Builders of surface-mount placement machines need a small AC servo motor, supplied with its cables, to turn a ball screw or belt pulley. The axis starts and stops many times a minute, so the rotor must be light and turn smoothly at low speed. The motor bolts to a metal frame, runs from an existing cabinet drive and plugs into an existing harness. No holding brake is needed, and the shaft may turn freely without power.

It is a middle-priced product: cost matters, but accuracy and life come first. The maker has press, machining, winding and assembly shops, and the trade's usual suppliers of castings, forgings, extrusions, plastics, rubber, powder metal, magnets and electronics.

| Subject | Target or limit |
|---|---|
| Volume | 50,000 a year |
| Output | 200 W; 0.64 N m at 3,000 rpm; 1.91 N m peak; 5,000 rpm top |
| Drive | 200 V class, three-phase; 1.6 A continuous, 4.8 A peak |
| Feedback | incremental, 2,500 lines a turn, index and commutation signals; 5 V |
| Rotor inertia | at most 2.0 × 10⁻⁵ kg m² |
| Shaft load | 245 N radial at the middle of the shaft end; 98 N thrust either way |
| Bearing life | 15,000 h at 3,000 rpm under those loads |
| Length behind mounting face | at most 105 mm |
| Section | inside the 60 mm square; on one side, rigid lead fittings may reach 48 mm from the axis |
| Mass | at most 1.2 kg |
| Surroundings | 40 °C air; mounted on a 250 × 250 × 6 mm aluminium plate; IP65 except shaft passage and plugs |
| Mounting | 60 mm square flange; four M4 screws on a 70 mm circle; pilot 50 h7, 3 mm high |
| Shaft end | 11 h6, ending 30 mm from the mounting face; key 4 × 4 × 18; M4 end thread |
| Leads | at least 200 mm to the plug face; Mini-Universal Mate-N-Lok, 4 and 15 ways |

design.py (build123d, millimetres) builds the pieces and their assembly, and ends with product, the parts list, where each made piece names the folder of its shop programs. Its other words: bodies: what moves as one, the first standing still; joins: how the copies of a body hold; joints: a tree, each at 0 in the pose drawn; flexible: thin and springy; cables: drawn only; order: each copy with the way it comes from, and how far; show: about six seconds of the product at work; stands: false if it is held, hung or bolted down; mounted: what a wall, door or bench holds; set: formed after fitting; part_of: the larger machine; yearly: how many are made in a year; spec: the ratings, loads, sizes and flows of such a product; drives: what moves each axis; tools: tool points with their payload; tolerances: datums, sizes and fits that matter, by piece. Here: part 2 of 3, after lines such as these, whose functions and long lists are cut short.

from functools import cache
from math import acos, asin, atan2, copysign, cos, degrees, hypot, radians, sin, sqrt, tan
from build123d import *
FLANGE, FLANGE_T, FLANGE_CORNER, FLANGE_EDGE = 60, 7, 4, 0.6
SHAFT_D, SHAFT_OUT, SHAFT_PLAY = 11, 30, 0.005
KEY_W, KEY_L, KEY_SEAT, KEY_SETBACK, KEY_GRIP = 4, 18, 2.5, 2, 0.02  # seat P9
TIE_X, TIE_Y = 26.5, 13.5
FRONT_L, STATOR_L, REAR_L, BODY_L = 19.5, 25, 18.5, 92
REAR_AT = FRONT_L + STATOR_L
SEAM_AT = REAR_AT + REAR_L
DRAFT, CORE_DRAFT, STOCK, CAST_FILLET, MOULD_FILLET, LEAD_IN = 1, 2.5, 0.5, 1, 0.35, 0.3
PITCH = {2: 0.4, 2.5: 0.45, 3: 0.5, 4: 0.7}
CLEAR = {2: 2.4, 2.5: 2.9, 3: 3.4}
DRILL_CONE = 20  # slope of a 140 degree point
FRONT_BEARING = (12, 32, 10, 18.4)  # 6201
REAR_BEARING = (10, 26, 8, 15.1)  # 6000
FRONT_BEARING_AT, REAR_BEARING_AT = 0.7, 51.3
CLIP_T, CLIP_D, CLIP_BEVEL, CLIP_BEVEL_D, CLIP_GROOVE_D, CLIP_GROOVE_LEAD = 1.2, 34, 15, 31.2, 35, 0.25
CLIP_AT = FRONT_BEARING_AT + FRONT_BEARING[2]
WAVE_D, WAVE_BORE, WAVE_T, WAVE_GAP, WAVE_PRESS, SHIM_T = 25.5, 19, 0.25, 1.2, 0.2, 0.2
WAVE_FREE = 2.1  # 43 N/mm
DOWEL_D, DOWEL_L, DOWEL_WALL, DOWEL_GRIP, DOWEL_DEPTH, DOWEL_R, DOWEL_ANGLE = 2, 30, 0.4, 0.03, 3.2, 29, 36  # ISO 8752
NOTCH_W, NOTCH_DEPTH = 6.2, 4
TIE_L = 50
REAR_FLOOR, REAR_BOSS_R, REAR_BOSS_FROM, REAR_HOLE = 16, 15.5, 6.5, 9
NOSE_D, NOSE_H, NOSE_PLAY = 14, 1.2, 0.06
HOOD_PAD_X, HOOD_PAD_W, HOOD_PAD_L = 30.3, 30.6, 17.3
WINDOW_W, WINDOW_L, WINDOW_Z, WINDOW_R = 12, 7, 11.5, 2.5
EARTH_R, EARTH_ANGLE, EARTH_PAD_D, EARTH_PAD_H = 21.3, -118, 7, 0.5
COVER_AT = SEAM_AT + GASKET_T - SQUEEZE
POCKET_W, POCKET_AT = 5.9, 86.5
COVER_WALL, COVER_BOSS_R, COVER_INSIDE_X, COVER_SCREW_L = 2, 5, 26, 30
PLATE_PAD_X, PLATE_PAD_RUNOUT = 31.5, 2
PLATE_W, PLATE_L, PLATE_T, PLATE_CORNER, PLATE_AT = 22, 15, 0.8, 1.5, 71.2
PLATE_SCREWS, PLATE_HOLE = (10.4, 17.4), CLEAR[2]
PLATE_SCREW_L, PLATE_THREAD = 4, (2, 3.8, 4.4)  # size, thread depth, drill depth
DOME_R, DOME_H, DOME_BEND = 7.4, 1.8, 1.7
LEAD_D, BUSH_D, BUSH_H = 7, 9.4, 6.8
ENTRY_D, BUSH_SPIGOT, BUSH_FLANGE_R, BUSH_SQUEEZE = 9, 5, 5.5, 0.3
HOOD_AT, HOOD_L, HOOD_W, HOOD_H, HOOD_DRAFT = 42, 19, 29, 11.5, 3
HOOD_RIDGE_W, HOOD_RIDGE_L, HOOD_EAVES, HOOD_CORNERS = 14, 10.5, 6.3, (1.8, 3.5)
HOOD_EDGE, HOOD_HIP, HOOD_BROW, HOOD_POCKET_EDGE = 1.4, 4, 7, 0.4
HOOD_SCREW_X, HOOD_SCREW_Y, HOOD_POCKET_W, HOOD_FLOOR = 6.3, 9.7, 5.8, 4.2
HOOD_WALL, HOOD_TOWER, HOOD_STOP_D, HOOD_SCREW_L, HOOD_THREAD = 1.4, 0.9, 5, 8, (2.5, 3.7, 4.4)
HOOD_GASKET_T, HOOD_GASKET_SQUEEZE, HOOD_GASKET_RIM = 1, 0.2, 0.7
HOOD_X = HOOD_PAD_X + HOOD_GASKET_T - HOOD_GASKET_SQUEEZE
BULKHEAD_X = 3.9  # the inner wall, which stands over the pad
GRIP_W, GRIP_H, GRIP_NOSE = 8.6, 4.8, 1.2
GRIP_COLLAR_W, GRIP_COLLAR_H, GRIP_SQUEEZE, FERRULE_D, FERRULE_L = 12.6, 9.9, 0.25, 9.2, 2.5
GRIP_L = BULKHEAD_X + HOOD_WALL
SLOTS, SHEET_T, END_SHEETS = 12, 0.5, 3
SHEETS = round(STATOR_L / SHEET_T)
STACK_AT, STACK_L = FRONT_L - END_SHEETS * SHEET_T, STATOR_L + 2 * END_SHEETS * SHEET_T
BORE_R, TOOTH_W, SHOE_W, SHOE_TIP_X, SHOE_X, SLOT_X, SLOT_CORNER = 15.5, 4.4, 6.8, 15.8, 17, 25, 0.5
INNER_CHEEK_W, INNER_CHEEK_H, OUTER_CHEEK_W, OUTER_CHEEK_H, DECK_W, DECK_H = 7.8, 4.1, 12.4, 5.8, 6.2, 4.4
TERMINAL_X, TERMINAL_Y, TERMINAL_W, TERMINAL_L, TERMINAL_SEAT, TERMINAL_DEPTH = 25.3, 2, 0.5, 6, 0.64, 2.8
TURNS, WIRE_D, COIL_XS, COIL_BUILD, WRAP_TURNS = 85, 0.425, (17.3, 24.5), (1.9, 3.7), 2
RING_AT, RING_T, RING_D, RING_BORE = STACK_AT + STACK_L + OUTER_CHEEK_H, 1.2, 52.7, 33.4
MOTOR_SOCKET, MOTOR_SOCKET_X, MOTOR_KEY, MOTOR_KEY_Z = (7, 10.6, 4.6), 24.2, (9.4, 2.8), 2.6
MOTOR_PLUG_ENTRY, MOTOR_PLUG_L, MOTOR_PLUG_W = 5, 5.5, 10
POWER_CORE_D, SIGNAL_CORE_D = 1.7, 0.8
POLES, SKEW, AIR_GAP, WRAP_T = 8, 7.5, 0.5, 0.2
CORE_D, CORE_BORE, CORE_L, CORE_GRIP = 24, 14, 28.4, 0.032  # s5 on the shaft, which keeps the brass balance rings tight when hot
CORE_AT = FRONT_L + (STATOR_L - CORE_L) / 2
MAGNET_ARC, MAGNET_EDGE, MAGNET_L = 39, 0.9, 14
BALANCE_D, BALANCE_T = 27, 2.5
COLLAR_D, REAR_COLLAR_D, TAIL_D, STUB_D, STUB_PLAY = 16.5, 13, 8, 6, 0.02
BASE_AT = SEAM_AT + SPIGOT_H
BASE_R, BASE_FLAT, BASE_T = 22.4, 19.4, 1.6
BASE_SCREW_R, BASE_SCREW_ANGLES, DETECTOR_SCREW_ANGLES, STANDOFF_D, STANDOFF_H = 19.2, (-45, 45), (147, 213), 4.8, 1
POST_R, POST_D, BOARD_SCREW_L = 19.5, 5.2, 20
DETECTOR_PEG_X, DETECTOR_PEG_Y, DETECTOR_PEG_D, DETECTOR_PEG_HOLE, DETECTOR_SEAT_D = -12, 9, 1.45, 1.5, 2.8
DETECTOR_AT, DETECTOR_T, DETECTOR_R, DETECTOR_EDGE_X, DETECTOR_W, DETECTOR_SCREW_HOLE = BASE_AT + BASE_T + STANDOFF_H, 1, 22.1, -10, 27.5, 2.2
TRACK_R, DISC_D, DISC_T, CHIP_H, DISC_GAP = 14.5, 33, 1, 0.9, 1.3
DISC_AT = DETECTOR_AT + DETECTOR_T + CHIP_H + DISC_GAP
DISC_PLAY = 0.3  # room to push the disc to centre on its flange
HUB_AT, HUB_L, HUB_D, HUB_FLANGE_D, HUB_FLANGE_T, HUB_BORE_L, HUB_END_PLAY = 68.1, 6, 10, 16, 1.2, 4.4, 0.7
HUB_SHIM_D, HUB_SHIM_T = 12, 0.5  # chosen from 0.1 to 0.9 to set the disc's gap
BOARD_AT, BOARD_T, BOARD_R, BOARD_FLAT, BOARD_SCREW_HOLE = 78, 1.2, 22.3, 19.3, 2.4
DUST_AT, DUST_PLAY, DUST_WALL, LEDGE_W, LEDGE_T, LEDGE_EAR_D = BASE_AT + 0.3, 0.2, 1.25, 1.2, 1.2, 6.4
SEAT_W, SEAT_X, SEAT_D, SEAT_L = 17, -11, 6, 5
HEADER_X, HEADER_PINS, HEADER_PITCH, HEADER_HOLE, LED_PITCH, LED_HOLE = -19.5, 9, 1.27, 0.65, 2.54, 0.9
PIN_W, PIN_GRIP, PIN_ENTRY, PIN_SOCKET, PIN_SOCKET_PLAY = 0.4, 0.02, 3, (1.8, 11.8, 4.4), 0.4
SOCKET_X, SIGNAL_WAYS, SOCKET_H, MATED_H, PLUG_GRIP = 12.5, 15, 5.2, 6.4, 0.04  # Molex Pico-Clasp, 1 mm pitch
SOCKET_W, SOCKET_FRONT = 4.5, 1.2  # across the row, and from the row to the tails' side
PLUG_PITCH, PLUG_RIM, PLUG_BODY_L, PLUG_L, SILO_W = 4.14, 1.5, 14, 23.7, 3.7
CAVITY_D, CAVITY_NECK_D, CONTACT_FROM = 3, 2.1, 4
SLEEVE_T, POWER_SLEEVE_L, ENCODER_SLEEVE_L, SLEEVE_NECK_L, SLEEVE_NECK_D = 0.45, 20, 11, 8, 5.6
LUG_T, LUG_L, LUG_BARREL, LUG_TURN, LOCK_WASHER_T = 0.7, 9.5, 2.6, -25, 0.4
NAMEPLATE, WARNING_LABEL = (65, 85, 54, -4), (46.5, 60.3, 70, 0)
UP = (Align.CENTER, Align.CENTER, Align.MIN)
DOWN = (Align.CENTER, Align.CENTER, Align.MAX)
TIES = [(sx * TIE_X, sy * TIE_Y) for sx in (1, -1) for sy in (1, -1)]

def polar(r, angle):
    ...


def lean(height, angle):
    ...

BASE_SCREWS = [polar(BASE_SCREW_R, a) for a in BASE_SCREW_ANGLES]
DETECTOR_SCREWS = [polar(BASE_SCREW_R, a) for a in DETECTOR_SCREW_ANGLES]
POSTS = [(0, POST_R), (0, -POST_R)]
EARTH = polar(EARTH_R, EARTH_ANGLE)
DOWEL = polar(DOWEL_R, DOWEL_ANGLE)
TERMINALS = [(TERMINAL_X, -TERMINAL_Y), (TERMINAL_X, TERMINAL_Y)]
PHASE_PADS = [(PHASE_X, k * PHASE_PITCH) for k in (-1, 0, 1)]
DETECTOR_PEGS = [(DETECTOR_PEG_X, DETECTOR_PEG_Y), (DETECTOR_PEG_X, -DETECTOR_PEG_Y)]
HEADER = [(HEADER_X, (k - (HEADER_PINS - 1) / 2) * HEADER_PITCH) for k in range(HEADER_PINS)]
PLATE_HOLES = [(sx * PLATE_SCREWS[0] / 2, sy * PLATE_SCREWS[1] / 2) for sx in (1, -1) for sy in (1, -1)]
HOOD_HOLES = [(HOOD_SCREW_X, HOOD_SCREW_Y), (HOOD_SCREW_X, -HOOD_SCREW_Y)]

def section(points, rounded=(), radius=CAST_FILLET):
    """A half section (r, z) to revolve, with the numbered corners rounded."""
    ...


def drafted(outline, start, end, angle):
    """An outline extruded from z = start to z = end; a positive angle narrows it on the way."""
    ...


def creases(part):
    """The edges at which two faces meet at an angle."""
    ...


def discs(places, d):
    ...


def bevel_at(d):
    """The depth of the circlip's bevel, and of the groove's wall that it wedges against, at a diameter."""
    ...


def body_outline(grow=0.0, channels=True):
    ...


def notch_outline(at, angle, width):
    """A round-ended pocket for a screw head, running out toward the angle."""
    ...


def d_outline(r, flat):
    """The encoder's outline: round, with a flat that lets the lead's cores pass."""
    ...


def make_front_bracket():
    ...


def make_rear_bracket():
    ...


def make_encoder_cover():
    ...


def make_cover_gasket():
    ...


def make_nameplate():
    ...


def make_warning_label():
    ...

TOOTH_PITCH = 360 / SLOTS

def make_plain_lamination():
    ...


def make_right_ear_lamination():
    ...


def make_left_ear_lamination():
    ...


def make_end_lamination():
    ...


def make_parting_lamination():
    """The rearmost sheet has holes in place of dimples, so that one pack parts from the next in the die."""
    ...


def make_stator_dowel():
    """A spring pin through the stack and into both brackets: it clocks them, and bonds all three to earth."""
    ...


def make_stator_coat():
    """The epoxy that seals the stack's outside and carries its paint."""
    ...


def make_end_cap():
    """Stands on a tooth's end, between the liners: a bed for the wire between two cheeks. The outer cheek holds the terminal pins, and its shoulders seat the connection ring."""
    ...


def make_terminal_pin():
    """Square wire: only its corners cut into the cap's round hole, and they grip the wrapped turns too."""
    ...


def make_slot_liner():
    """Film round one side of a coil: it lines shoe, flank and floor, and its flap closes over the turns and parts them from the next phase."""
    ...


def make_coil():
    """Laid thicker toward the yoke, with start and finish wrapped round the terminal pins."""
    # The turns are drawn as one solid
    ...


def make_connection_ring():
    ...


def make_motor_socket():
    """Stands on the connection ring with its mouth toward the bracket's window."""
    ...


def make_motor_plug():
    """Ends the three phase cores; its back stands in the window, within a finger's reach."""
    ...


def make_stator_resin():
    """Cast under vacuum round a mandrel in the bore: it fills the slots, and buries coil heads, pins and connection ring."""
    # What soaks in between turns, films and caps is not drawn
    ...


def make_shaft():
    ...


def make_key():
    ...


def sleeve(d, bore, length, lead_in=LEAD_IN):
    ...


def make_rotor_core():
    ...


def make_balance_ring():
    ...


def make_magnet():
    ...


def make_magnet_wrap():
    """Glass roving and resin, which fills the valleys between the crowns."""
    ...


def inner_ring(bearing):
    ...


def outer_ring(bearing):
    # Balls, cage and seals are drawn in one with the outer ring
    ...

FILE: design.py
def make_retaining_ring():
    """Its bevel wedges in the groove, and clamps the bearing's outer ring against the shoulder."""
    r = CLIP_D / 2
    with BuildPart() as clip:
        with BuildSketch():
            Circle(r)
            with Locations((0.6, 0)):
                Circle(r - 2.8, mode=Mode.SUBTRACT)
            Polygon((0, 0), polar(2 * r, -18), polar(2 * r, 18), align=None, mode=Mode.SUBTRACT)
            with Locations(polar(r - 3, 20), polar(r - 3, -20)):
                Circle(2.1)
                Circle(2.5 / 2, mode=Mode.SUBTRACT)
        extrude(amount=CLIP_T)
        revolve(section([(CLIP_BEVEL_D / 2, CLIP_T), (CLIP_GROOVE_D / 2, CLIP_T), (CLIP_GROOVE_D / 2, bevel_at(CLIP_GROOVE_D) - CLIP_AT)]), Axis.Z, mode=Mode.SUBTRACT)
    return clip.part


def make_wave_washer():
    """Three waves, squeezed from their free height to the gap."""
    # Drawn only a little higher than the gap
    swing = (WAVE_GAP + WAVE_PRESS - WAVE_T) / 2
    with BuildPart() as washer:
        with BuildLine(mode=Mode.PRIVATE):
            rims = [Spline(*[(*polar(d / 2, a), swing * (1 + cos(radians(3 * a)))) for a in range(0, 360, 10)], periodic=True) for d in (WAVE_BORE, WAVE_D)]
        add(Solid.extrude(Face.make_surface_from_curves(*(rim.edge() for rim in rims)), (0, 0, WAVE_T)))
    return washer.part


def make_shim():
    return sleeve(WAVE_D, WAVE_BORE, SHIM_T, 0)


# ---------------------------------------------------------------- encoder

def make_encoder_base():
    post_h = BOARD_AT - LEDGE_T - BASE_AT
    with BuildPart() as base:
        extrude(d_outline(BASE_R, BASE_FLAT), amount=BASE_T)
        add(drafted(discs(DETECTOR_SCREWS, STANDOFF_D), BASE_T, BASE_T + STANDOFF_H, DRAFT))
        add(drafted(discs(BASE_SCREWS, STANDOFF_D), BASE_T, BASE_T + STANDOFF_H + DETECTOR_T, DRAFT))
        add(drafted(discs(POSTS, POST_D), BASE_T, post_h, DRAFT))
        # The main board's screws pass through the posts into the bracket
        add(drafted(discs(POSTS, CLEAR[2]), 0, post_h, -DRAFT / 2), mode=Mode.SUBTRACT)
        # Pegs that locate the detector board
        add(drafted(discs(DETECTOR_PEGS, DETECTOR_SEAT_D), BASE_T, BASE_T + STANDOFF_H, DRAFT))
        with Locations(*[(*at, BASE_T + STANDOFF_H) for at in DETECTOR_PEGS]):
            Cylinder(DETECTOR_PEG_D / 2, DETECTOR_T + LEAD_IN, align=UP)
        chamfer(base.edges(Select.LAST).group_by(Axis.Z)[-1], LEAD_IN)
        add(drafted(discs(BASE_SCREWS + DETECTOR_SCREWS, CLEAR[2]), 0, 3 * BASE_T, -DRAFT), mode=Mode.SUBTRACT)
        Hole(NOSE_D / 2)
    return base.part


def make_dust_ring():
    """Hangs round the base and closes the disc's room; its ledge is clamped between the posts and the main board, and its seat aims the emitter."""
    ledge, top = BOARD_AT - DUST_AT, BOARD_AT + BOARD_T - DUST_AT

    def outline(grow):
        return d_outline(BASE_R + DUST_PLAY + grow, BASE_FLAT + DUST_PLAY + grow)

    with BuildPart() as ring:
        add(drafted(outline(DUST_WALL), 0, top, DRAFT))
        with BuildPart(mode=Mode.SUBTRACT) as room:
            add(drafted(outline(0), 0, ledge - LEDGE_T, DRAFT))
            fillet(room.edges().group_by(Axis.Z)[-1], MOULD_FILLET)
        add(drafted(outline(0), ledge, top, -DRAFT), mode=Mode.SUBTRACT)
        with BuildSketch(mode=Mode.PRIVATE) as opening:
            add(outline(-LEDGE_W))
            with Locations((SEAT_X, 0)):
                RectangleRounded(BASE_R, SEAT_W, SEAT_D / 2, align=(Align.MAX, Align.CENTER), mode=Mode.SUBTRACT)
            with Locations((HEADER_X, 0)):
                RectangleRounded(PIN_SOCKET[0] + 2 * PIN_SOCKET_PLAY, PIN_SOCKET[1] + 2 * PIN_SOCKET_PLAY, 2 * PIN_SOCKET_PLAY)
            with Locations(*POSTS):
                Circle(LEDGE_EAR_D / 2, mode=Mode.SUBTRACT)
                Circle(BOARD_SCREW_HOLE / 2)
        add(drafted(opening.sketch, ledge, ledge - LEDGE_T, -DRAFT), mode=Mode.SUBTRACT)
        with Locations((-TRACK_R, 0, ledge)):
            Cone(SEAT_D / 2 - lean(SEAT_L, 2 * CORE_DRAFT), SEAT_D / 2, SEAT_L, align=DOWN)
            Cone(3.2 / 2, 3.2 / 2 + lean(SEAT_L, DRAFT), SEAT_L, align=DOWN, mode=Mode.SUBTRACT)
            Cylinder(4 / 2, LEDGE_T, align=DOWN, mode=Mode.SUBTRACT)
    return ring.part


def hub_profile():
    """The hub's outline (r, z): the disc lies on the flange, round the spigot."""
    r, spigot, flange, seat = HUB_D / 2, (HUB_D - DISC_PLAY) / 2, HUB_FLANGE_D / 2, DISC_AT - HUB_AT
    return [(r - LEAD_IN, 0), (r, LEAD_IN), (r, seat - HUB_FLANGE_T), (flange, seat - HUB_FLANGE_T), (flange, seat), (spigot, seat), (spigot, HUB_L - LEAD_IN), (spigot - LEAD_IN, HUB_L)]


def make_disc_hub():
    """A cap on the shaft's end: the screw bears on its closed end and clamps it on the shim."""
    bore, hole = STUB_D / 2, CLEAR[3] / 2
    with BuildPart() as hub:
        revolve(section([(bore, LEAD_IN), (bore + LEAD_IN, 0), *hub_profile(), (hole, HUB_L), (hole, HUB_BORE_L + lean(bore - hole, DRILL_CONE)), (bore, HUB_BORE_L)]), Axis.Z)
    return hub.part


def make_code_disc():
    return sleeve(DISC_D, HUB_D, DISC_T, 0)


def make_detector_board():
    with BuildPart() as board:
        with BuildSketch():
            Circle(DETECTOR_R)
            with Locations((DETECTOR_EDGE_X, 0)):
                Rectangle(DETECTOR_R, DETECTOR_W, align=(Align.MAX, Align.CENTER), mode=Mode.INTERSECT)
            with Locations(*DETECTOR_SCREWS):
                Circle(DETECTOR_SCREW_HOLE / 2, mode=Mode.SUBTRACT)
            with Locations(*DETECTOR_PEGS):
                Circle(DETECTOR_PEG_HOLE / 2, mode=Mode.SUBTRACT)
            with Locations(*HEADER):
                Circle(HEADER_HOLE / 2, mode=Mode.SUBTRACT)
        extrude(amount=DETECTOR_T)
    return board.part


def make_main_board():
    with BuildPart() as board:
        with BuildSketch():
            add(d_outline(BOARD_R, BOARD_FLAT))
            with Locations(*POSTS):
                Circle(BOARD_SCREW_HOLE / 2, mode=Mode.SUBTRACT)
            with Locations(*HEADER):
                Circle(HEADER_HOLE / 2, mode=Mode.SUBTRACT)
            with Locations((-TRACK_R, LED_PITCH / 2), (-TRACK_R, -LED_PITCH / 2)):
                Circle(LED_HOLE / 2, mode=Mode.SUBTRACT)
        extrude(amount=BOARD_T)
    return board.part


def pin_row(width):
    with BuildSketch() as row:
        with GridLocations(1, HEADER_PITCH, 1, HEADER_PINS):
            Rectangle(width, width)
    return row.sketch


def make_pin_header():
    """Stands on the detector board; its long pins reach into the main board's socket."""
    with BuildPart() as header:
        Box(2.1, HEADER_PINS * HEADER_PITCH, 1, align=UP)
        extrude(pin_row(PIN_W), amount=-DETECTOR_T - 0.6)
        extrude(pin_row(PIN_W), amount=BOARD_AT - PIN_SOCKET[2] + PIN_ENTRY - DETECTOR_AT - DETECTOR_T)
    return header.part


def make_pin_socket():
    """Hangs under the main board, which lifts off without unsoldering."""
    with BuildPart() as socket:
        Box(*PIN_SOCKET, align=DOWN)
        extrude(pin_row(PIN_W), amount=BOARD_T + 1)
        extrude(Pos(0, 0, -PIN_SOCKET[2]) * pin_row(PIN_W - PIN_GRIP), amount=PIN_ENTRY + 0.8, mode=Mode.SUBTRACT)
    return socket.part


def make_emitter():
    with BuildPart() as led:
        Cylinder(3.8 / 2, 1, align=UP)
        Cylinder(3 / 2, 3.66, align=UP)
        with Locations((0, 0, 3.66)):
            Sphere(3 / 2)
        with GridLocations(LED_PITCH, 1, 2, 1):
            Box(0.5, 0.5, BOARD_T + 1, align=DOWN)
    return led.part


def make_signal_socket():
    with BuildPart() as socket:
        with Locations((SOCKET_FRONT, 0)):
            Box(SOCKET_W, SIGNAL_WAYS + 2, SOCKET_H, align=(Align.MAX, Align.CENTER, Align.MIN))
        with BuildSketch(Plane.XY.offset(SOCKET_H)):
            add(signal_key(0))
        extrude(amount=-3, mode=Mode.SUBTRACT)
    return socket.part


def signal_key(grip):
    """The section that plug and socket share, with two ribs that key it."""
    with BuildSketch() as key:
        Rectangle(1.7 + grip, SIGNAL_WAYS + 0.6 + grip)
        with Locations((-0.9, SIGNAL_WAYS / 2 - 1), (-0.9, 1 - SIGNAL_WAYS / 2)):
            Rectangle(0.5, 0.8)
    return key.sketch


def make_signal_plug():
    with BuildPart() as plug:
        extrude(signal_key(PLUG_GRIP), amount=-3)
        Box(2.8, SIGNAL_WAYS + 2, MATED_H - SOCKET_H, align=UP)
        with Locations((0, 0, MATED_H - SOCKET_H)):
            with GridLocations(1, 1, 1, SIGNAL_WAYS):
                Hole(SIGNAL_CORE_D / 2, 1)
    return plug.part


# ---------------------------------------------------------------- lead exits

def hood_plan(grow):
    with BuildSketch() as plan:
        with Locations((HOOD_L / 2, 0)):
            Rectangle(HOOD_L + 2 * grow, HOOD_W + 2 * grow)
        for end, radius in zip((0, -1), HOOD_CORNERS):
            fillet(plan.vertices().group_by(Axis.X)[end], max(radius + grow, HOOD_EDGE))
    return plan.sketch


def hood_form(inset):
    """The hood's outside, or its room: a flat ridge that slopes to both sides and aft."""
    half, ridge, top = HOOD_W / 2, HOOD_RIDGE_W / 2, HOOD_H - inset
    fall = HOOD_H - HOOD_EAVES
    with BuildPart() as form:
        add(drafted(hood_plan(-inset), 0, HOOD_H + 1, HOOD_DRAFT))
        for side in (1, -1):
            split(bisect_by=Plane((0, side * (ridge - inset / 3), top), z_dir=(0, side * fall, half - ridge)), keep=Keep.BOTTOM)
        with BuildSketch(Plane.XZ) as profile:
            knee = HOOD_RIDGE_L - inset / 3
            Polygon((-1, -1), (HOOD_L + 1, -1), (HOOD_L + 1, top - fall * (HOOD_L + 1 - knee) / (HOOD_L - HOOD_RIDGE_L)), (knee, top), (-1, top), align=None)
            fillet(profile.vertices().group_by(Axis.Y)[-1].sort_by(Axis.X)[-1], HOOD_BROW - inset)
        extrude(amount=half, both=True, mode=Mode.INTERSECT)
        if not inset:
            fillet(creases(form.part).filter_by(lambda e: (e @ 0.5).X > HOOD_CORNERS[0] and (e @ 0.5).Z > HOOD_EAVES + HOOD_EDGE), HOOD_HIP)
        fillet(creases(form.part).filter_by(lambda e: min(v.Z for v in e.vertices()) > 1), MOULD_FILLET if inset else HOOD_EDGE)
    return form.part


def arch(width, height):
    """A round-topped section across the power lead."""
    with BuildSketch(Plane.YZ) as outline:
        with BuildLine():
            top = CenterArc((0, GRIP_H), width / 2, 0, 180)
            Polyline(top @ 1, (-width / 2 - lean(GRIP_H, DRAFT), GRIP_H - height), (width / 2 + lean(GRIP_H, DRAFT), GRIP_H - height), top @ 0)
        make_face()
    return outline.sketch


@cache
def hood_room():
    with BuildPart() as room:
        add(hood_form(HOOD_WALL))
        for x, y in HOOD_HOLES:
            tower = notch_outline((x, y), copysign(90, y), HOOD_POCKET_W + 2 * HOOD_TOWER)
            add(drafted(tower, 0, HOOD_H, -DRAFT), mode=Mode.SUBTRACT)
        # A bulkhead from tower to tower closes the sealing line on the pad
        with BuildSketch(mode=Mode.PRIVATE) as bulkhead:
            with Locations((BULKHEAD_X, 0)):
                Rectangle(HOOD_WALL, 2 * HOOD_SCREW_Y, align=(Align.MIN, Align.CENTER))
        add(drafted(bulkhead.sketch, 0, HOOD_H, -DRAFT / 2), mode=Mode.SUBTRACT)
    return room.part


def make_power_hood():
    with BuildPart() as hood:
        add(hood_form(0))
        for x, y in HOOD_HOLES:
            add(drafted(notch_outline((x, y), copysign(90, y), HOOD_POCKET_W), HOOD_FLOOR, HOOD_H + 1, -DRAFT), mode=Mode.SUBTRACT)
        fillet(creases(hood.part).filter_by(lambda e: (e @ 0.5).Z > HOOD_FLOOR + 0.1), HOOD_POCKET_EDGE)
        add(hood_room(), mode=Mode.SUBTRACT)
        extrude(Pos(-1, 0, 0) * arch(GRIP_W, GRIP_H), amount=GRIP_L + 2, mode=Mode.SUBTRACT)
        # Stops that pass the gasket, so that the screws clamp on the pad
        add(drafted(discs(HOOD_HOLES, HOOD_STOP_D), 0, HOOD_PAD_X - HOOD_X, DRAFT))
        add(drafted(discs(HOOD_HOLES, CLEAR[2.5]), HOOD_PAD_X - HOOD_X, HOOD_FLOOR, -DRAFT), mode=Mode.SUBTRACT)
    return hood.part


def make_power_bush():
    """Bonded to the sheath and squeezed in both of the hood's arches; its collar is shut in between front wall and bulkhead."""
    with BuildPart() as bush:
        extrude(Pos(-GRIP_NOSE, 0, 0) * arch(GRIP_W + 2 * GRIP_SQUEEZE, GRIP_H), amount=GRIP_NOSE + GRIP_L)
        with BuildPart() as collar:
            with BuildSketch(Plane.XZ):
                Polygon((HOOD_WALL, 0), (BULKHEAD_X, 0), (BULKHEAD_X, GRIP_COLLAR_H), (HOOD_WALL + lean(GRIP_COLLAR_H, HOOD_DRAFT), GRIP_COLLAR_H), align=None)
            extrude(amount=GRIP_COLLAR_W / 2, both=True)
            fillet(collar.edges().group_by(Axis.Z)[-1].filter_by(Axis.X), HOOD_EDGE)
        with BuildSketch(Plane.YZ):
            with Locations((0, GRIP_H)):
                Circle(LEAD_D / 2)
        extrude(amount=GRIP_L, both=True, mode=Mode.SUBTRACT)
    return bush.part


def make_lead_ferrule():
    """Crimped on the sheath behind the bulkhead, and wider than its arch: it takes the lead's pull."""
    return sleeve(FERRULE_D, LEAD_D, FERRULE_L, 0)


def make_hood_gasket():
    """Seals the hood on the pad; its foot fills the step down to the stator, where the hood overhangs."""
    with BuildPart() as gasket:
        with BuildSketch():
            add(hood_plan(HOOD_GASKET_RIM))
            with Locations(*HOOD_HOLES):
                Circle(HOOD_STOP_D / 2, mode=Mode.SUBTRACT)
            with Locations((REAR_AT + WINDOW_Z - HOOD_AT, 0)):
                RectangleRounded(WINDOW_L, WINDOW_W, WINDOW_R, mode=Mode.SUBTRACT)
        extrude(amount=HOOD_GASKET_T)
        with BuildPart():
            extrude(hood_plan(HOOD_GASKET_RIM), amount=TIE_X - HOOD_PAD_X)
            split(bisect_by=Plane.YZ.offset(REAR_AT - HOOD_AT), keep=Keep.BOTTOM)
            with BuildSketch(Plane.YZ):
                with Locations((0, -HOOD_PAD_X - HOOD_GASKET_SQUEEZE)):
                    add(body_outline(), rotation=90)
            extrude(amount=HOOD_L, both=True, mode=Mode.SUBTRACT)
    return gasket.part


def dome(lift, reach=PLATE_W):
    """All that lies under the plate's underside (lift 0) or its top (lift = thickness)."""
    run = sqrt(4 * DOME_BEND * DOME_H - DOME_H**2)
    turn = degrees(asin(run / (2 * DOME_BEND)))
    with BuildPart() as solid:
        with BuildSketch(Plane.XZ):
            with BuildLine():
                foot = CenterArc((DOME_R, PLATE_T / 2 + DOME_BEND), DOME_BEND + PLATE_T / 2 - lift, -90, -turn)
                crest = CenterArc((DOME_R - run, PLATE_T / 2 + DOME_H - DOME_BEND), DOME_BEND - PLATE_T / 2 + lift, 90 - turn, turn)
                Polyline(crest @ 1, (0, DOME_H + lift), (0, -PLATE_L), (reach, -PLATE_L), (reach, lift), foot @ 0)
            make_face()
        revolve(axis=Axis.Z)
    return solid.part


def make_cable_plate():
    with BuildPart() as plate:
        with BuildSketch():
            RectangleRounded(PLATE_L, PLATE_W, PLATE_CORNER)
            Circle(BUSH_D / 2, mode=Mode.SUBTRACT)
            with Locations(*PLATE_HOLES):
                Circle(PLATE_HOLE / 2, mode=Mode.SUBTRACT)
        extrude(amount=DOME_H + PLATE_T)
        add(dome(PLATE_T), mode=Mode.INTERSECT)
        add(dome(0), mode=Mode.SUBTRACT)
    return plate.part


def make_encoder_bush():
    """Bonded to the sheath; the entry squeezes its spigot onto the lead, and the plate's dome holds its flange on the pad."""
    bore, neck, spigot = LEAD_D / 2, BUSH_D / 2, ENTRY_D / 2 + BUSH_SQUEEZE
    with BuildPart() as bush:
        Cylinder(BUSH_FLANGE_R, BUSH_H, align=UP)
        add(dome(BUSH_SQUEEZE), mode=Mode.INTERSECT)
        revolve(section([(0, -BUSH_SPIGOT), (spigot - 2 * BUSH_SQUEEZE, -BUSH_SPIGOT), (spigot - lean(BUSH_SPIGOT, DRAFT), 1 - BUSH_SPIGOT), (spigot, 0), (neck, 0),
                         (neck, DOME_H), (neck - lean(BUSH_H - DOME_H, CORE_DRAFT), BUSH_H), (0, BUSH_H)], (6,), 0.4), Axis.Z)
        Hole(bore)
    return bush.part


# ---------------------------------------------------------------- bought parts

def pan_screw(d, length, head, height):
    """ISO 7045 and the like, with a cross recess."""
    with BuildPart() as screw:
        Cylinder(head / 2, height, align=UP)
        fillet(screw.edges().sort_by(Axis.Z)[-1], 0.55 * height)
        Cylinder(d / 2, length, align=DOWN)
        chamfer(screw.edges().sort_by(Axis.Z)[0], 0.12 * d)
        with Locations((0, 0, height)):
            for turn in (0, 90):
                Box(0.5 * head, 0.12 * head, 0.55 * height, rotation=(0, 0, turn), align=DOWN, mode=Mode.SUBTRACT)
    return screw.part


def cap_screw(d, length, head, key):
    """ISO 4762."""
    with BuildPart() as screw:
        Cylinder(head / 2, d, align=UP)
        Cylinder(d / 2, length, align=DOWN)
        chamfer(screw.edges().sort_by(Axis.Z)[::len(screw.edges()) - 1], 0.1 * d)
        with BuildSketch(Plane.XY.offset(d)):
            RegularPolygon(key / 2, 6, major_radius=False)
        extrude(amount=-0.55 * d, mode=Mode.SUBTRACT)
    return screw.part


def make_earth_lug():
    with BuildPart() as lug:
        with BuildSketch():
            Circle(5.5 / 2)
            Rectangle(LUG_L / 2 + 1, LUG_BARREL - 1, align=(Align.MIN, Align.CENTER))
            Circle(3.2 / 2, mode=Mode.SUBTRACT)
        extrude(amount=LUG_T)
        with BuildSketch(Plane.YZ.offset(LUG_L / 2)):
            with Locations((0, LUG_BARREL / 2)):
                Circle(LUG_BARREL / 2)
                Circle(POWER_CORE_D / 2, mode=Mode.SUBTRACT)
        extrude(amount=LUG_L / 2)
    return lug.part


def ways(columns, rows):
    return [((c - (columns - 1) / 2) * PLUG_PITCH, (r - (rows - 1) / 2) * PLUG_PITCH) for c in range(columns) for r in range(rows)]


def plug_housing(columns, rows, latch_w):
    """Wires enter at z = 0; each contact stands in a silo, and the latch lies on the +y face."""
    width, height = columns * PLUG_PITCH + PLUG_RIM, rows * PLUG_PITCH + PLUG_RIM
    with BuildPart() as plug:
        with BuildSketch():
            RectangleRounded(width, height, 0.6)
        extrude(amount=PLUG_BODY_L)
        with BuildSketch(Plane.XY.offset(PLUG_BODY_L)):
            with Locations(*ways(columns, rows)[1:]):
                RectangleRounded(SILO_W, SILO_W, 0.5)
            with Locations(ways(columns, rows)[0]):
                RectangleRounded(SILO_W, SILO_W, 1.4)  # the rounder silo keys the plug
        extrude(amount=PLUG_L - PLUG_BODY_L)
        with BuildSketch(Plane.YZ):
            with Locations((height / 2, 0)):
                Polygon((1.5, 3), (3, 3), (2.6, 10), (2.2, 21), (1.5, 21), (0.2, 19), (1.1, 19), (1.3, 12), (0, 12), (0, 10), (1.3, 10), align=None)
        extrude(amount=latch_w / 2, both=True)
        with Locations(*ways(columns, rows)):
            Cylinder(CAVITY_NECK_D / 2, PLUG_L, align=UP, mode=Mode.SUBTRACT)
            Cylinder(CAVITY_D / 2, PLUG_BODY_L - 3, align=UP, mode=Mode.SUBTRACT)
        with Locations(*[(*at, PLUG_L) for at in ways(columns, rows)]):
            Hole(CAVITY_D / 2, PLUG_L - PLUG_BODY_L + 1)
    return plug.part


def make_contact():
    """A crimp pin: its collar stops at the cavity's neck, and its lances spring out beyond it."""
    # Rolled from 0.25 strip; drawn solid, and alike for power and signal cores
    neck, stop = CAVITY_NECK_D / 2, PLUG_BODY_L - 3
    with BuildPart() as pin:
        revolve(section([(0, CONTACT_FROM + 2), (POWER_CORE_D / 2, CONTACT_FROM + 2), (POWER_CORE_D / 2, CONTACT_FROM), (1.1, CONTACT_FROM), (1.1, stop - 0.5), (1.35, stop - 0.5), (1.35, stop),
                         (neck, stop), (neck, stop + 2), (1.4, stop + 2), (0.55, stop + 4.5), (0.55, PLUG_L - 2), (0, PLUG_L - 1.5)]), Axis.Z)
    return pin.part


def shrink_sleeve(length):
    """Shrunk over the sheath's end at z = 0, and down onto the cores."""
    inside = [(LEAD_D / 2, -length), (LEAD_D / 2, 0), (SLEEVE_NECK_D / 2, SLEEVE_NECK_L / 3), (SLEEVE_NECK_D / 2, SLEEVE_NECK_L)]
    with BuildPart() as tube:
        revolve(section([*inside, *[(r + SLEEVE_T, z) for r, z in reversed(inside)]]), Axis.Z)
    return tube.part


# ---------------------------------------------------------------- places

AXIS_HEIGHT = FLANGE / 2
MOTOR = Plane((0, 0, AXIS_HEIGHT), x_dir=(-1, 0, 0), z_dir=(0, -1, 0)).location
FLIP = Rot(180, 0, 0)


def aft(depth, at=(0, 0), turn=0):
    return MOTOR * Pos(*at, depth) * Rot(0, 0, turn)


def on_side(x, depth):
    return MOTOR * Plane((x, 0, depth), x_dir=(0, 0, 1), z_dir=(1, 0, 0)).location


def aimed(at, toward, up=(0, 0, 1)):
    """A place whose z points one way, with its y as near to up as it can be."""
    return Plane(at, x_dir=Vector(up).cross(Vector(toward)), z_dir=toward).location


def on_top(sizes):
    start, _, arc, turn = sizes
    return aft(start, turn=turn - 90 - arc / 2)


HOOD = on_side(HOOD_X, HOOD_AT)
PLATE = on_side(PLATE_PAD_X, PLATE_AT)
LUG = aft(REAR_AT + REAR_FLOOR - EARTH_PAD_H, EARTH, LUG_TURN) * FLIP
TEETH = [tooth * TOOTH_PITCH for tooth in range(SLOTS)]
EAR_TEETH = {1: "Right ear lamination", 5: "Left ear lamination", 7: "Right ear lamination", 11: "Left ear lamination"}
KINDS = [EAR_TEETH.get(tooth, "Plain lamination") for tooth in range(SLOTS)]
END_LAYERS = [STACK_AT + k * SHEET_T for k in range(END_SHEETS)] + [REAR_AT + k * SHEET_T for k in range(END_SHEETS - 1)]
RING_TOP = aft(RING_AT + RING_T)


def layers(kind):
    return [aft(FRONT_L + k * SHEET_T, turn=a) for a, own in zip(TEETH, KINDS) if own == kind for k in range(SHEETS)]

POWER_SLEEVE = aimed((18, 60.5, 38), (1, -0.05, 0.22))
POWER_PLUG = aimed((41, 44.5, 40), (0.79, -0.6, -0.12), (0.6, 0.8, -0.1))
ENCODER_SLEEVE = aimed((0.5, 50.5, 11.5), (1, -0.2, -0.24))
ENCODER_PLUG = aimed((23, 57.5, 11), (0.58, 0.56, 0.59), (-0.52, -0.52, 0.68))
POWER_RUN = [(-40, -28, 30), (-48, -16.5, 29.5), (-56, -5, 28.5), (-63, 8.5, 27), (-68, 21, 25), (-69, 33.5, 22), (-61.5, 45.5, 19), (-48.5, 53.5, 17.5), (-32, 60, 21), (-17.5, 61.5, 27.5)]
ENCODER_RUN = [(-51, -63.5, 32.5), (-58.5, -49.5, 33), (-64.5, -35.5, 33.5), (-71, -22, 34), (-78, -11, 34), (-86.5, -2, 33), (-93.5, 8, 32), (-95.5, 19, 31), (-91, 29.5, 30.5), (-80.5, 37.5, 30),
               (-66.5, 43, 29), (-48.5, 47.5, 27), (-27.5, 51.5, 21)]


def spot(place, *xyz):
    return (place * Pos(*xyz)).position


def heading(place, *xyz):
    return spot(place, *xyz) - place.position


def cable(d, colour, path):
    """A cable along a chain of lines and curves."""
    through = []
    for edge in path:
        steps = 1 if edge.geom_type == GeomType.LINE else max(2, round(edge.length / (1.5 * d)))
        through += [["frame", list(edge @ (k / steps)), list(edge % (k / steps))] for k in range(bool(through), steps + 1)]
    return {"d": d, "finish": colour + " plastic", "through": through}


def sheath(exit_place, inside, outside, run, sleeve_place, sleeve_l):
    """From inside its bush, along the run, to its end in the shrink sleeve."""
    start, mouth = spot(exit_place, 0, 0, inside), spot(exit_place, 0, 0, outside)
    collar = spot(sleeve_place, 0, 0, -sleeve_l)
    free = Edge.make_spline([mouth, *map(Vector, run), collar], [heading(exit_place, 0, 0, 1), heading(sleeve_place, 0, 0, 1)], scale=False)
    return cable(LEAD_D, "black", [Edge.make_line(start, mouth), free, Edge.make_line(collar, sleeve_place.position)])


def inner_core(d, colour, corners):
    """A core inside the body, bent to a little over three diameters at each corner."""
    return cable(d, colour, FilletPolyline(*[spot(MOTOR, *c) for c in corners], radius=3.1 * d).wire().order_edges())


def outer_core(d, colour, sleeve_place, in_bundle, plug_place, way):
    """A loose core from the sheath's end to its contact."""
    a, b = spot(sleeve_place, *in_bundle, 0), spot(sleeve_place, *in_bundle, SLEEVE_NECK_L)
    c, e = spot(plug_place, *way, 0), spot(plug_place, *way, CONTACT_FROM + 2)
    reach = (c - b).length / 2
    free = Edge.make_bezier(b, b + heading(sleeve_place, 0, 0, reach), c - heading(plug_place, 0, 0, reach), c)
    return cable(d, colour, [Edge.make_line(a, b), free, Edge.make_line(c, e)])


POWER_COLOURS = ["#c8203c", "white", "black", "#6aa82c"]  # U, V, W, earth
POWER_WAYS = (1, 3, 0, 2)  # their cavities, 1 to 4: U and V under the latch, the earth across from U
SIGNAL_COLOURS = ["white", "black", "red", "#e8a0b0", "green", "blue", "yellow", "orange", "#7fb8e0", "#6a3d9a", "brown", "grey", "#9ccf7a", "#d8c8a0", "#303030"]
LEAD_X, SHEATH_END_AT, CORES_AT = HOOD_X + GRIP_H, HOOD_AT + GRIP_L + FERRULE_L + 0.2, RING_AT + RING_T + MOTOR_KEY_Z
EARTH_CORE_AT, LOOP_AT = 58.6, 88
EARTH_BOW = [(25.3, -55), (25.3, -25), (20.5, 0)]  # radius and angle; 10 of slack lets the motor plug be drawn
STRAND = SIGNAL_CORE_D + 0.05


def leads():
    lane = POWER_CORE_D + 0.1
    found = [sheath(HOOD * Pos(0, 0, GRIP_H) * Rot(0, -90, 0), HOOD_AT - SHEATH_END_AT, 0, POWER_RUN, POWER_SLEEVE, POWER_SLEEVE_L),
             sheath(PLATE, -BUSH_SPIGOT, BUSH_H, ENCODER_RUN, ENCODER_SLEEVE, ENCODER_SLEEVE_L)]
    for colour, (_, way), (x, y) in zip(POWER_COLOURS, PHASE_PADS, ((0, -lane), (-0.7 * lane, 0), (0, lane))):
        found.append(inner_core(POWER_CORE_D, colour, [(MOTOR_SOCKET_X + MOTOR_PLUG_L / 2, way, CORES_AT), (LEAD_X + x, way, CORES_AT), (LEAD_X + x, y, SHEATH_END_AT)]))
    barrel = [tuple((MOTOR.inverse() * LUG * Pos(x, 0, LUG_BARREL / 2)).position) for x in (LUG_L / 2 + 1, LUG_L + 4)]
    bow = [(*polar(*at), EARTH_CORE_AT) for at in EARTH_BOW]
    found.append(inner_core(POWER_CORE_D, POWER_COLOURS[3], [*barrel, *bow, (LEAD_X + 0.7 * lane, 0, EARTH_CORE_AT), (LEAD_X + 0.7 * lane, 0, SHEATH_END_AT)]))
    for colour, (x, y) in zip(POWER_COLOURS, (ways(2, 2)[k] for k in POWER_WAYS)):
        found.append(outer_core(POWER_CORE_D, colour, POWER_SLEEVE, (y * lane / PLUG_PITCH, -x * lane / PLUG_PITCH), POWER_PLUG, (x, y)))
    for k, (colour, way) in enumerate(zip(SIGNAL_COLOURS, ways(5, 3))):
        y, z = (v * STRAND / PLUG_PITCH for v in way)
        rise, pin = (BASE_FLAT + COVER_INSIDE_X) / 2 + z, k - (SIGNAL_WAYS - 1) / 2
        found.append(inner_core(SIGNAL_CORE_D, colour, [(PLATE_PAD_X - BUSH_SPIGOT, y, PLATE_AT + z), (rise, y, PLATE_AT + z), (rise, pin, LOOP_AT), (SOCKET_X, pin, LOOP_AT), (SOCKET_X, pin, BOARD_AT + BOARD_T + MATED_H - 1)]))
        found.append(outer_core(SIGNAL_CORE_D, colour, ENCODER_SLEEVE, (y, z), ENCODER_PLUG, way))
    return found


if __name__ == "__main__":
    plain, right_ear, left_ear, end_sheet = make_plain_lamination(), make_right_ear_lamination(), make_left_ear_lamination(), make_end_lamination()
    end_cap, liner, coil, magnet, balance_ring = make_end_cap(), make_slot_liner(), make_coil(), make_magnet(), make_balance_ring()
    parting_sheet, terminal_pin, core, contact = make_parting_lamination(), make_terminal_pin(), make_rotor_core(), make_contact()
    tie_bolt, base_screw = cap_screw(3, TIE_L, 5.5, 2.5), pan_screw(2, 8, 4, 1.6)
    cover_screw, hood_screw, plate_screw = pan_screw(3, COVER_SCREW_L, 5.6, 2.4), pan_screw(2.5, HOOD_SCREW_L, 5, 2.1), pan_screw(2, PLATE_SCREW_L, 4, 1.6)
    board_screw = pan_screw(2, BOARD_SCREW_L, 4, 1.6)
    middle, wave_at = STACK_AT + STACK_L / 2, REAR_BEARING_AT + REAR_BEARING[2]
    assembly = Compound(children=[
        aft(0) * make_front_bracket(),  # Front bracket-1
        aft(REAR_AT) * make_rear_bracket(),  # Rear bracket-1
        aft(COVER_AT) * make_encoder_cover(),  # Encoder cover-1
        aft(SEAM_AT) * make_cover_gasket(),  # Cover gasket-1
        *[aft(NOTCH_DEPTH, at) * FLIP * tie_bolt for at in TIES],  # Tie bolt
        *[aft(POCKET_AT, at) * cover_screw for at in TIES],  # Cover screw
        on_top(NAMEPLATE) * make_nameplate(),  # Nameplate-1
        on_top(WARNING_LABEL) * make_warning_label(),  # Warning label-1
        *[place * plain for place in layers("Plain lamination")],  # Plain lamination
        *[place * right_ear for place in layers("Right ear lamination")],  # Right ear lamination
        *[place * left_ear for place in layers("Left ear lamination")],  # Left ear lamination
        *[aft(depth, turn=a) * end_sheet for a in TEETH for depth in END_LAYERS],  # End lamination
        *[aft(STACK_AT + STACK_L - SHEET_T, turn=a) * parting_sheet for a in TEETH],  # Parting lamination
        aft(middle - DOWEL_L / 2, DOWEL, DOWEL_ANGLE) * make_stator_dowel(),  # Stator dowel-1
        *[aft(middle, turn=a) * end * Pos(0, 0, STACK_L / 2) * end_cap for a in TEETH for end in (FLIP, Location())],  # End cap
        *[aft(middle, turn=a) * flank * Pos(0, TOOTH_W / 2) * liner for a in TEETH for flank in (FLIP, Location())],  # Slot liner
        *[aft(middle, turn=a) * coil for a in TEETH],  # Coil
        *[aft(STACK_AT + STACK_L + DECK_H - TERMINAL_DEPTH, turn=a) * Pos(*at) * terminal_pin for a in TEETH for at in TERMINALS],  # Terminal pin
        aft(middle) * make_stator_resin(),  # Stator resin-1
        aft(FRONT_L) * make_stator_coat(),  # Stator coat-1
        aft(RING_AT) * make_connection_ring(),  # Connection ring-1
        RING_TOP * make_motor_socket(),  # Motor socket-1
        RING_TOP * make_motor_plug(),  # Motor plug-1
        LUG * make_earth_lug(),  # Earth lug-1
        LUG * Pos(0, 0, LUG_T) * sleeve(6, 3.2, LOCK_WASHER_T, 0),  # Earth washer-1
        LUG * Pos(0, 0, LUG_T + LOCK_WASHER_T) * pan_screw(3, 5, 5.6, 2.4),  # Earth screw-1
        aft(0) * make_shaft(),  # Shaft-1
        aft(KEY_SETBACK + KEY_L / 2 - SHAFT_OUT, (0, KEY_SEAT - SHAFT_D / 2)) * Rot(90, 0, 0) * make_key(),  # Key-1
        *[place * core for place in (aft(CORE_AT), aft(CORE_AT + CORE_L, turn=SKEW) * FLIP)],  # Rotor core
        *[aft(depth) * balance_ring for depth in (CORE_AT - BALANCE_T, CORE_AT + CORE_L)],  # Balance ring
        *[aft(CORE_AT + (row + 0.5) * CORE_L / 2, turn=row * SKEW + k * 360 / POLES) * magnet for row in range(2) for k in range(POLES)],  # Magnet
        aft(CORE_AT) * make_magnet_wrap(),  # Magnet wrap-1
        aft(FRONT_BEARING_AT) * inner_ring(FRONT_BEARING),  # Front bearing inner ring-1
        aft(FRONT_BEARING_AT) * outer_ring(FRONT_BEARING),  # Front bearing outer ring-1
        aft(CLIP_AT) * make_retaining_ring(),  # Retaining ring-1
        aft(REAR_BEARING_AT) * inner_ring(REAR_BEARING),  # Rear bearing inner ring-1
        aft(REAR_BEARING_AT) * outer_ring(REAR_BEARING),  # Rear bearing outer ring-1
        aft(wave_at - WAVE_PRESS) * make_wave_washer(),  # Wave washer-1
        aft(wave_at + WAVE_GAP) * make_shim(),  # Shim-1
        aft(BASE_AT) * make_encoder_base(),  # Encoder base-1
        aft(DETECTOR_AT) * make_detector_board(),  # Detector board-1
        aft(DETECTOR_AT + DETECTOR_T, (HEADER_X, 0)) * make_pin_header(),  # Pin header-1
        *[aft(DETECTOR_AT + DETECTOR_T, at) * base_screw for at in BASE_SCREWS + DETECTOR_SCREWS],  # Base screw
        aft(HUB_AT - HUB_SHIM_T) * sleeve(HUB_SHIM_D, STUB_D, HUB_SHIM_T, 0),  # Hub shim-1
        aft(HUB_AT) * make_disc_hub(),  # Disc hub-1
        aft(DISC_AT) * make_code_disc(),  # Code disc-1
        aft(HUB_AT + HUB_L) * cap_screw(3, 8, 5.5, 2.5),  # Hub screw-1
        aft(DUST_AT) * make_dust_ring(),  # Dust ring-1
        aft(BOARD_AT) * make_main_board(),  # Main board-1
        aft(BOARD_AT, (HEADER_X, 0)) * make_pin_socket(),  # Pin socket-1
        aft(BOARD_AT, (-TRACK_R, 0), 90) * FLIP * make_emitter(),  # Emitter-1
        *[aft(BOARD_AT + BOARD_T, at) * board_screw for at in POSTS],  # Board screw
        aft(BOARD_AT + BOARD_T, (SOCKET_X, 0)) * make_signal_socket(),  # Signal socket-1
        aft(BOARD_AT + BOARD_T + SOCKET_H, (SOCKET_X, 0)) * make_signal_plug(),  # Signal plug-1
        on_side(HOOD_PAD_X, HOOD_AT) * make_hood_gasket(),  # Hood gasket-1
        HOOD * make_power_bush(),  # Power bush-1
        aft(HOOD_AT + GRIP_L + 0.1, (LEAD_X, 0)) * make_lead_ferrule(),  # Lead ferrule-1
        HOOD * make_power_hood(),  # Power hood-1
        *[HOOD * Pos(*at, HOOD_FLOOR) * hood_screw for at in HOOD_HOLES],  # Hood screw
        PLATE * make_encoder_bush(),  # Encoder bush-1
        PLATE * make_cable_plate(),  # Cable plate-1
        *[PLATE * Pos(*at, PLATE_T) * plate_screw for at in PLATE_HOLES],  # Plate screw
        POWER_SLEEVE * shrink_sleeve(POWER_SLEEVE_L),  # Power sleeve-1
        ENCODER_SLEEVE * shrink_sleeve(ENCODER_SLEEVE_L),  # Encoder sleeve-1
        POWER_PLUG * plug_housing(2, 2, 3.5),  # Power plug-1
        ENCODER_PLUG * plug_housing(5, 3, 6),  # Encoder plug-1
        *[place * Pos(*way) * contact for place, grid in ((POWER_PLUG, (2, 2)), (ENCODER_PLUG, (5, 3))) for way in ways(*grid)],  # Contact
    ])


# ---------------------------------------------------------------- product

def copies(name, count, first=1):
    return [f"{name}-{k}" for k in range(first, first + count)]


def stack(tooth):
    """One tooth's sheets, from front to rear."""
    ends = copies("End lamination", len(END_LAYERS), len(END_LAYERS) * tooth + 1)
    return [*ends[:END_SHEETS], *copies(KINDS[tooth], SHEETS, SHEETS * KINDS[:tooth].count(KINDS[tooth]) + 1), *ends[END_SHEETS:], f"Parting lamination-{tooth + 1}"]


def thread(size, start, end):
    return {"male": False, "d": size, "pitch": PITCH[size], "from": list(start), "to": list(end)}


def put(names, way=None, travel=30, **more):
    step = {"put": [names] if isinstance(names, str) else names, **more}
    return step if way is None else {**step, "from": list(way), "travel": travel}


FORE, BACK, LEFT = (0, 1, 0), (0, -1, 0), (-1, 0, 0)


def wound_tooth(tooth):
    sheets = stack(tooth)
    caps, liners, pins = (copies(name, 2, 2 * tooth + 1) for name in ("End cap", "Slot liner", "Terminal pin"))
    across = heading(aft(0, turn=TEETH[tooth]), 0, 1, 0)
    return {"group": f"tooth {tooth + 1}", "steps": [
        # The die itself presses each blank onto the one before, and delivers the finished pack
        {"group": f"pack {tooth + 1}", "steps": [put(sheets[-1]), *[put(sheet, FORE, 2) for sheet in sheets[-2::-1]]]},
        put(f"@pack {tooth + 1}"), put(liners[0], -across, 10), put(liners[1], across, 10),
        put(caps[0], FORE, 5), put(caps[1], BACK, 5), put(pins, BACK, 5),
        put(f"Coil-{tooth + 1}", in_place="wound")]}  # the winder holds the liners' flaps open, and folds them shut after


def tooth_joins(tooth):
    sheets, following, coil = stack(tooth), stack((tooth + 1) % SLOTS), f"Coil-{tooth + 1}"
    return [
        *[[a, b, "press"] for a, b in zip(sheets, sheets[1:])],  # dimple in pit
        *[[sheets[k], following[k], "weld"] for k in (END_SHEETS, len(sheets) // 2, -END_SHEETS - 1)],  # a laser seam on the outer rim joins every sheet; three are listed
        # The resin bonds all that it soaks
        *[[coil, part, "glue"] for name in ("End cap", "Slot liner") for part in copies(name, 2, 2 * tooth + 1)],
        *[[cap, sheet, "glue"] for cap, sheet in zip(copies("End cap", 2, 2 * tooth + 1), (sheets[0], sheets[-1]))],
        [coil, "Stator resin-1", "glue"],
        ["Stator coat-1", sheets[len(sheets) // 2], "glue"],  # it clings to every sheet
        *[[pin, part, how] for pin in copies("Terminal pin", 2, 2 * tooth + 1) for part, how in ((f"End cap-{2 * tooth + 2}", "press"), (coil, "solder"), ("Connection ring-1", "solder"))]]


CREAM, BLACK_STEEL, PALE_RUBBER, NYLON = "#d9d6c5 paint", "blackened steel", "#cfcdbf rubber", "#cfc79f plastic"
CORE_STEEL = "electrical steel M400-50A"
MAGNETS = copies("Magnet", 2 * POLES)
SHAFT_TIP = [0, SHAFT_OUT, AXIS_HEIGHT]

product = {
    "name": "AC servo motor 200 W, 60 mm flange",
    "yearly": 50000,
    "pieces": {
        "Front bracket": {"folder": "front_bracket", "material": "aluminium A380", "finish": CREAM},
        "Rear bracket": {"folder": "rear_bracket", "material": "aluminium A380", "finish": CREAM},
        "Encoder cover": {"folder": "encoder_cover", "material": "aluminium A380", "finish": CREAM},
        "Cover gasket": {"folder": "cover_gasket", "material": "rubber NBR", "finish": "#b8935a rubber"},
        "Plain lamination": {"folder": "plain_lamination", "material": CORE_STEEL, "finish": "steel"},
        "Right ear lamination": {"folder": "right_ear_lamination", "material": CORE_STEEL, "finish": "steel"},
        "Left ear lamination": {"folder": "left_ear_lamination", "material": CORE_STEEL, "finish": "steel"},
        "End lamination": {"folder": "end_lamination", "material": CORE_STEEL, "finish": "steel"},
        "Parting lamination": {"folder": "parting_lamination", "material": CORE_STEEL, "finish": "steel"},
        "End cap": {"folder": "end_cap", "material": "PBT-GF30 V0", "finish": "black plastic"},
        "Slot liner": {"folder": "slot_liner", "material": "PET", "finish": "white plastic", "set": True},
        "Connection ring": {"folder": "connection_ring", "material": "FR4", "finish": "green plastic"},
        "Shaft": {"folder": "shaft", "material": "steel C45", "finish": "steel"},
        "Rotor core": {"folder": "rotor_core", "material": "sintered steel", "finish": "steel"},
        "Balance ring": {"folder": "balance_ring", "material": "brass C360", "finish": "brass"},
        "Encoder base": {"folder": "encoder_base", "material": "PPS-GF40", "finish": "black plastic"},
        "Dust ring": {"folder": "dust_ring", "material": "PBT-GF30 V0", "finish": "black plastic"},
        "Disc hub": {"folder": "disc_hub", "material": "aluminium 6061-T6", "finish": "aluminium"},
        "Detector board": {"folder": "detector_board", "material": "FR4", "finish": "green plastic"},
        "Main board": {"folder": "main_board", "material": "FR4", "finish": "green plastic"},
        "Power hood": {"folder": "power_hood", "material": "PBT-GF30 V0", "finish": "#6e6f75 plastic"},
        "Hood gasket": {"folder": "hood_gasket", "material": "rubber NBR", "finish": PALE_RUBBER},
        "Power bush": {"folder": "power_bush", "material": "rubber NBR", "finish": PALE_RUBBER},
        "Cable plate": {"folder": "cable_plate", "material": "steel DC01", "finish": "#7b7d86 paint"},
        "Encoder bush": {"folder": "encoder_bush", "material": "rubber NBR", "finish": PALE_RUBBER},
        "Coil": {"bought": f"enamelled copper winding wire {WIRE_D}, class F, {TURNS} turns", "material": "copper", "finish": "copper", "grams": 8.8},
        "Terminal pin": {"bought": f"tinned square bobbin pin {TERMINAL_W} x {TERMINAL_W} x {TERMINAL_L}", "material": "phosphor bronze", "finish": "tin"},
        "Stator resin": {"bought": "filled epoxy potting resin, class F, 18 kV/mm", "material": "epoxy", "finish": "#3a3632 plastic", "grams": 20},
        "Stator dowel": {"bought": f"slotted spring pin ISO 8752 {DOWEL_D}x{DOWEL_L}", "material": "spring steel", "finish": "zinc steel"},
        "Stator coat": {"bought": "epoxy sealing resin with cream top coat", "material": "epoxy", "finish": CREAM, "grams": 1},
        "Magnet": {"bought": f"NdFeB N45SH arc magnet {MAGNET_ARC} deg x 2.8 x {MAGNET_L}, nickel plated", "material": "NdFeB", "finish": "nickel", "grams": 2},
        "Magnet wrap": {"bought": "glass-fibre banding tape with epoxy", "material": "glass fibre", "finish": "#c9b878 plastic", "grams": 3},
        "Key": {"bought": "parallel key DIN 6885 A 4x4x18", "material": "steel C45", "finish": "steel"},
        # Both bearings are sealed and greased for life; clearance C3 leaves them free on their k5 journals
        "Front bearing inner ring": {"bought": "ball bearing 6201-2RZ C3", "material": "bearing steel 100Cr6", "finish": "steel"},
        "Front bearing outer ring": {"bought": "ball bearing 6201-2RZ C3", "material": "bearing steel 100Cr6", "finish": "steel"},
        "Rear bearing inner ring": {"bought": "ball bearing 6000-2RZ C3", "material": "bearing steel 100Cr6", "finish": "steel"},
        "Rear bearing outer ring": {"bought": "ball bearing 6000-2RZ C3", "material": "bearing steel 100Cr6", "finish": "steel"},
        "Retaining ring": {"bought": "bevelled internal circlip 32x1.2, 15 deg", "material": "spring steel", "finish": BLACK_STEEL, "flexible": True},
        "Wave washer": {"bought": f"bearing preload wave washer 25.5 x 19 x 0.25, free height {WAVE_FREE}, 40 N at {WAVE_GAP}", "material": "spring steel", "finish": BLACK_STEEL, "flexible": True},
        "Shim": {"bought": "shim washer 19 x 25.5 x 0.2", "material": "spring steel", "finish": "steel"},
        "Hub shim": {"bought": "shim washer DIN 988 6 x 12 x 0.5", "material": "spring steel", "finish": "steel"},
        "Code disc": {"bought": "glass encoder disc 33 x 10 x 1, 2500 lines, index and 8-pole commutation tracks", "material": "glass", "finish": "chrome", "grams": 2},
        "Emitter": {"bought": "infrared point-source LED 3 mm with collimating lens, 850 nm, 50 mA", "material": "epoxy", "finish": "clear", "grams": 0.1},
        "Pin header": {"bought": "stacking pin header 1 x 9, pitch 1.27", "material": "brass", "finish": "gold", "grams": 0.3},
        "Pin socket": {"bought": "pin socket 1 x 9, pitch 1.27, 1 A", "material": "PA6", "finish": "black plastic", "grams": 0.2},
        "Signal socket": {"bought": "Molex Pico-Clasp socket 501331-1507, 15 ways, 1 A, 105 C", "material": "PA6", "finish": "white plastic", "grams": 0.3},
        "Signal plug": {"bought": "Molex Pico-Clasp plug 501330-1500 with crimp contacts, 1 A, 105 C", "material": "PBT", "finish": "white plastic", "grams": 0.2},
        "Motor socket": {"bought": "keyed wire-to-board socket, side entry, 3 ways, pitch 3, 250 V 5 A", "material": "PA6", "finish": "white plastic", "grams": 0.5},
        "Motor plug": {"bought": "keyed wire-to-board plug with crimp contacts, 3 ways, pitch 3, 250 V 5 A", "material": "PA6", "finish": "white plastic", "grams": 0.5},
        "Power plug": {"bought": "Mini-Universal Mate-N-Lok plug 172167-1, 4 ways, 600 V 9 A", "material": "PA6", "finish": NYLON},
        "Encoder plug": {"bought": "Mini-Universal Mate-N-Lok plug 172171-1, 15 ways", "material": "PA6", "finish": NYLON},
        "Contact": {"bought": "Mini-Universal Mate-N-Lok crimp pin contact with spring lances, 9 A", "material": "brass", "finish": "tin", "grams": 0.15, "flexible": True},
        "Earth lug": {"bought": "crimp ring terminal M3, 0.5 mm2", "material": "copper", "finish": "tin"},
        "Lead ferrule": {"bought": f"crimp ring for a cable of {LEAD_D}, {FERRULE_D} x {FERRULE_L}", "material": "aluminium 1050-H14", "finish": "aluminium"},
        "Power sleeve": {"bought": "heat-shrink sleeve 9.5 / 4.8 x 28", "material": "polyolefin", "finish": "black plastic", "grams": 0.4},
        "Encoder sleeve": {"bought": "heat-shrink sleeve 9.5 / 4.8 x 19", "material": "polyolefin", "finish": "black plastic", "grams": 0.3},
        "Nameplate": {"bought": "self-adhesive polyester label 28 x 20", "material": "PET", "finish": "#e6e6ea plastic"},
        "Warning label": {"bought": "self-adhesive polyester label 36 x 14", "material": "PET", "finish": "#b4b5bd plastic"},
        "Tie bolt": {"bought": f"ISO4762 M3x{TIE_L}", "finish": BLACK_STEEL},
        "Cover screw": {"bought": f"ISO7045 M3x{COVER_SCREW_L}", "finish": BLACK_STEEL},
        "Hood screw": {"bought": f"ISO7045 M2.5x{HOOD_SCREW_L}", "finish": BLACK_STEEL},
        "Plate screw": {"bought": f"ISO7045 M2x{PLATE_SCREW_L}", "finish": BLACK_STEEL},
        "Earth screw": {"bought": "ISO7045 M3x5"},
        "Earth washer": {"bought": "serrated lock washer DIN 6798 A 3.2", "material": "spring steel", "finish": "zinc steel"},  # drawn flat
        "Base screw": {"bought": "ISO7045 M2x8"},
        "Board screw": {"bought": f"ISO7045 M2x{BOARD_SCREW_L}"},
        "Hub screw": {"bought": "ISO4762 M3x8"},
    },
    "bodies": {
        "frame": ["Front bracket-1"],
        "rotor": ["Shaft-1", "Key-1", *copies("Rotor core", 2), *copies("Balance ring", 2), *MAGNETS, "Magnet wrap-1", "Front bearing inner ring-1", "Rear bearing inner ring-1",
                  "Hub shim-1", "Disc hub-1", "Code disc-1", "Hub screw-1"],
    },
    "joins": [
        *[join for tooth in range(SLOTS) for join in tooth_joins(tooth)],
        *[[part, "Shaft-1", "press"] for part in ("Key-1", *copies("Rotor core", 2), *copies("Balance ring", 2), "Front bearing inner ring-1", "Rear bearing inner ring-1")],
        *[[magnet, part, "glue"] for k, magnet in enumerate(MAGNETS) for part in (f"Rotor core-{k // POLES + 1}", "Magnet wrap-1")],
        *[["Stator dowel-1", part, "press"] for part in ("Front bracket-1", stack(1)[END_SHEETS], stack(1)[-END_SHEETS - 1], "Rear bracket-1")],  # it grips every sheet between
        ["Connection ring-1", "Stator resin-1", "glue"],
        ["Motor socket-1", "Connection ring-1", "solder"],
        ["Code disc-1", "Disc hub-1", "glue"],
        ["Retaining ring-1", "Front bracket-1", "snap"],  # closed with pliers and let into its groove
        ["Pin header-1", "Detector board-1", "solder"],
        *[[part, "Main board-1", "solder"] for part in ("Pin socket-1", "Emitter-1", "Signal socket-1")],
        # These plug in by hand and hold by their contacts' springs
        ["Pin header-1", "Pin socket-1", "press"],
        ["Signal plug-1", "Signal socket-1", "press"],
        ["Motor plug-1", "Motor socket-1", "press"],
        # Thread locker
        *[[screw, "Rear bracket-1", "glue"] for name, count in (("Tie bolt", 4), ("Cover screw", 4), ("Base screw", 4), ("Board screw", 2), ("Hood screw", 2)) for screw in copies(name, count)],
        *[[screw, "Encoder cover-1", "glue"] for screw in copies("Plate screw", 4)],
        ["Hub screw-1", "Shaft-1", "glue"],
        *[[pin, "Power plug-1", "snap"] for pin in copies("Contact", 4)],
        *[[pin, "Encoder plug-1", "snap"] for pin in copies("Contact", SIGNAL_WAYS, 5)],
        ["Nameplate-1", "Encoder cover-1", "glue"],
        ["Warning label-1", "Rear bracket-1", "glue"],
    ],
    "joints": [{"name": "shaft", "type": "hinge", "on": "frame", "moves": "rotor", "at": [0, 0, AXIS_HEIGHT], "axis": list(FORE)}],
    # By calculation, with the magnets at 90 C the winding gives 0.70 N m at 1.6 A and 1.96 N m at 4.8 A, before friction; at 5000 rpm it raises about 145 V cold.
    "drives": [{"joint": "shaft", "by": ["Coil-1", "Magnet-1"], "rated": 0.64, "peak": 1.91, "speed": 30000, "brake": False}],
    "tools": [{"on": "Shaft-1", "at": [0, SHAFT_OUT / 2, AXIS_HEIGHT], "payload_kg": 25}],
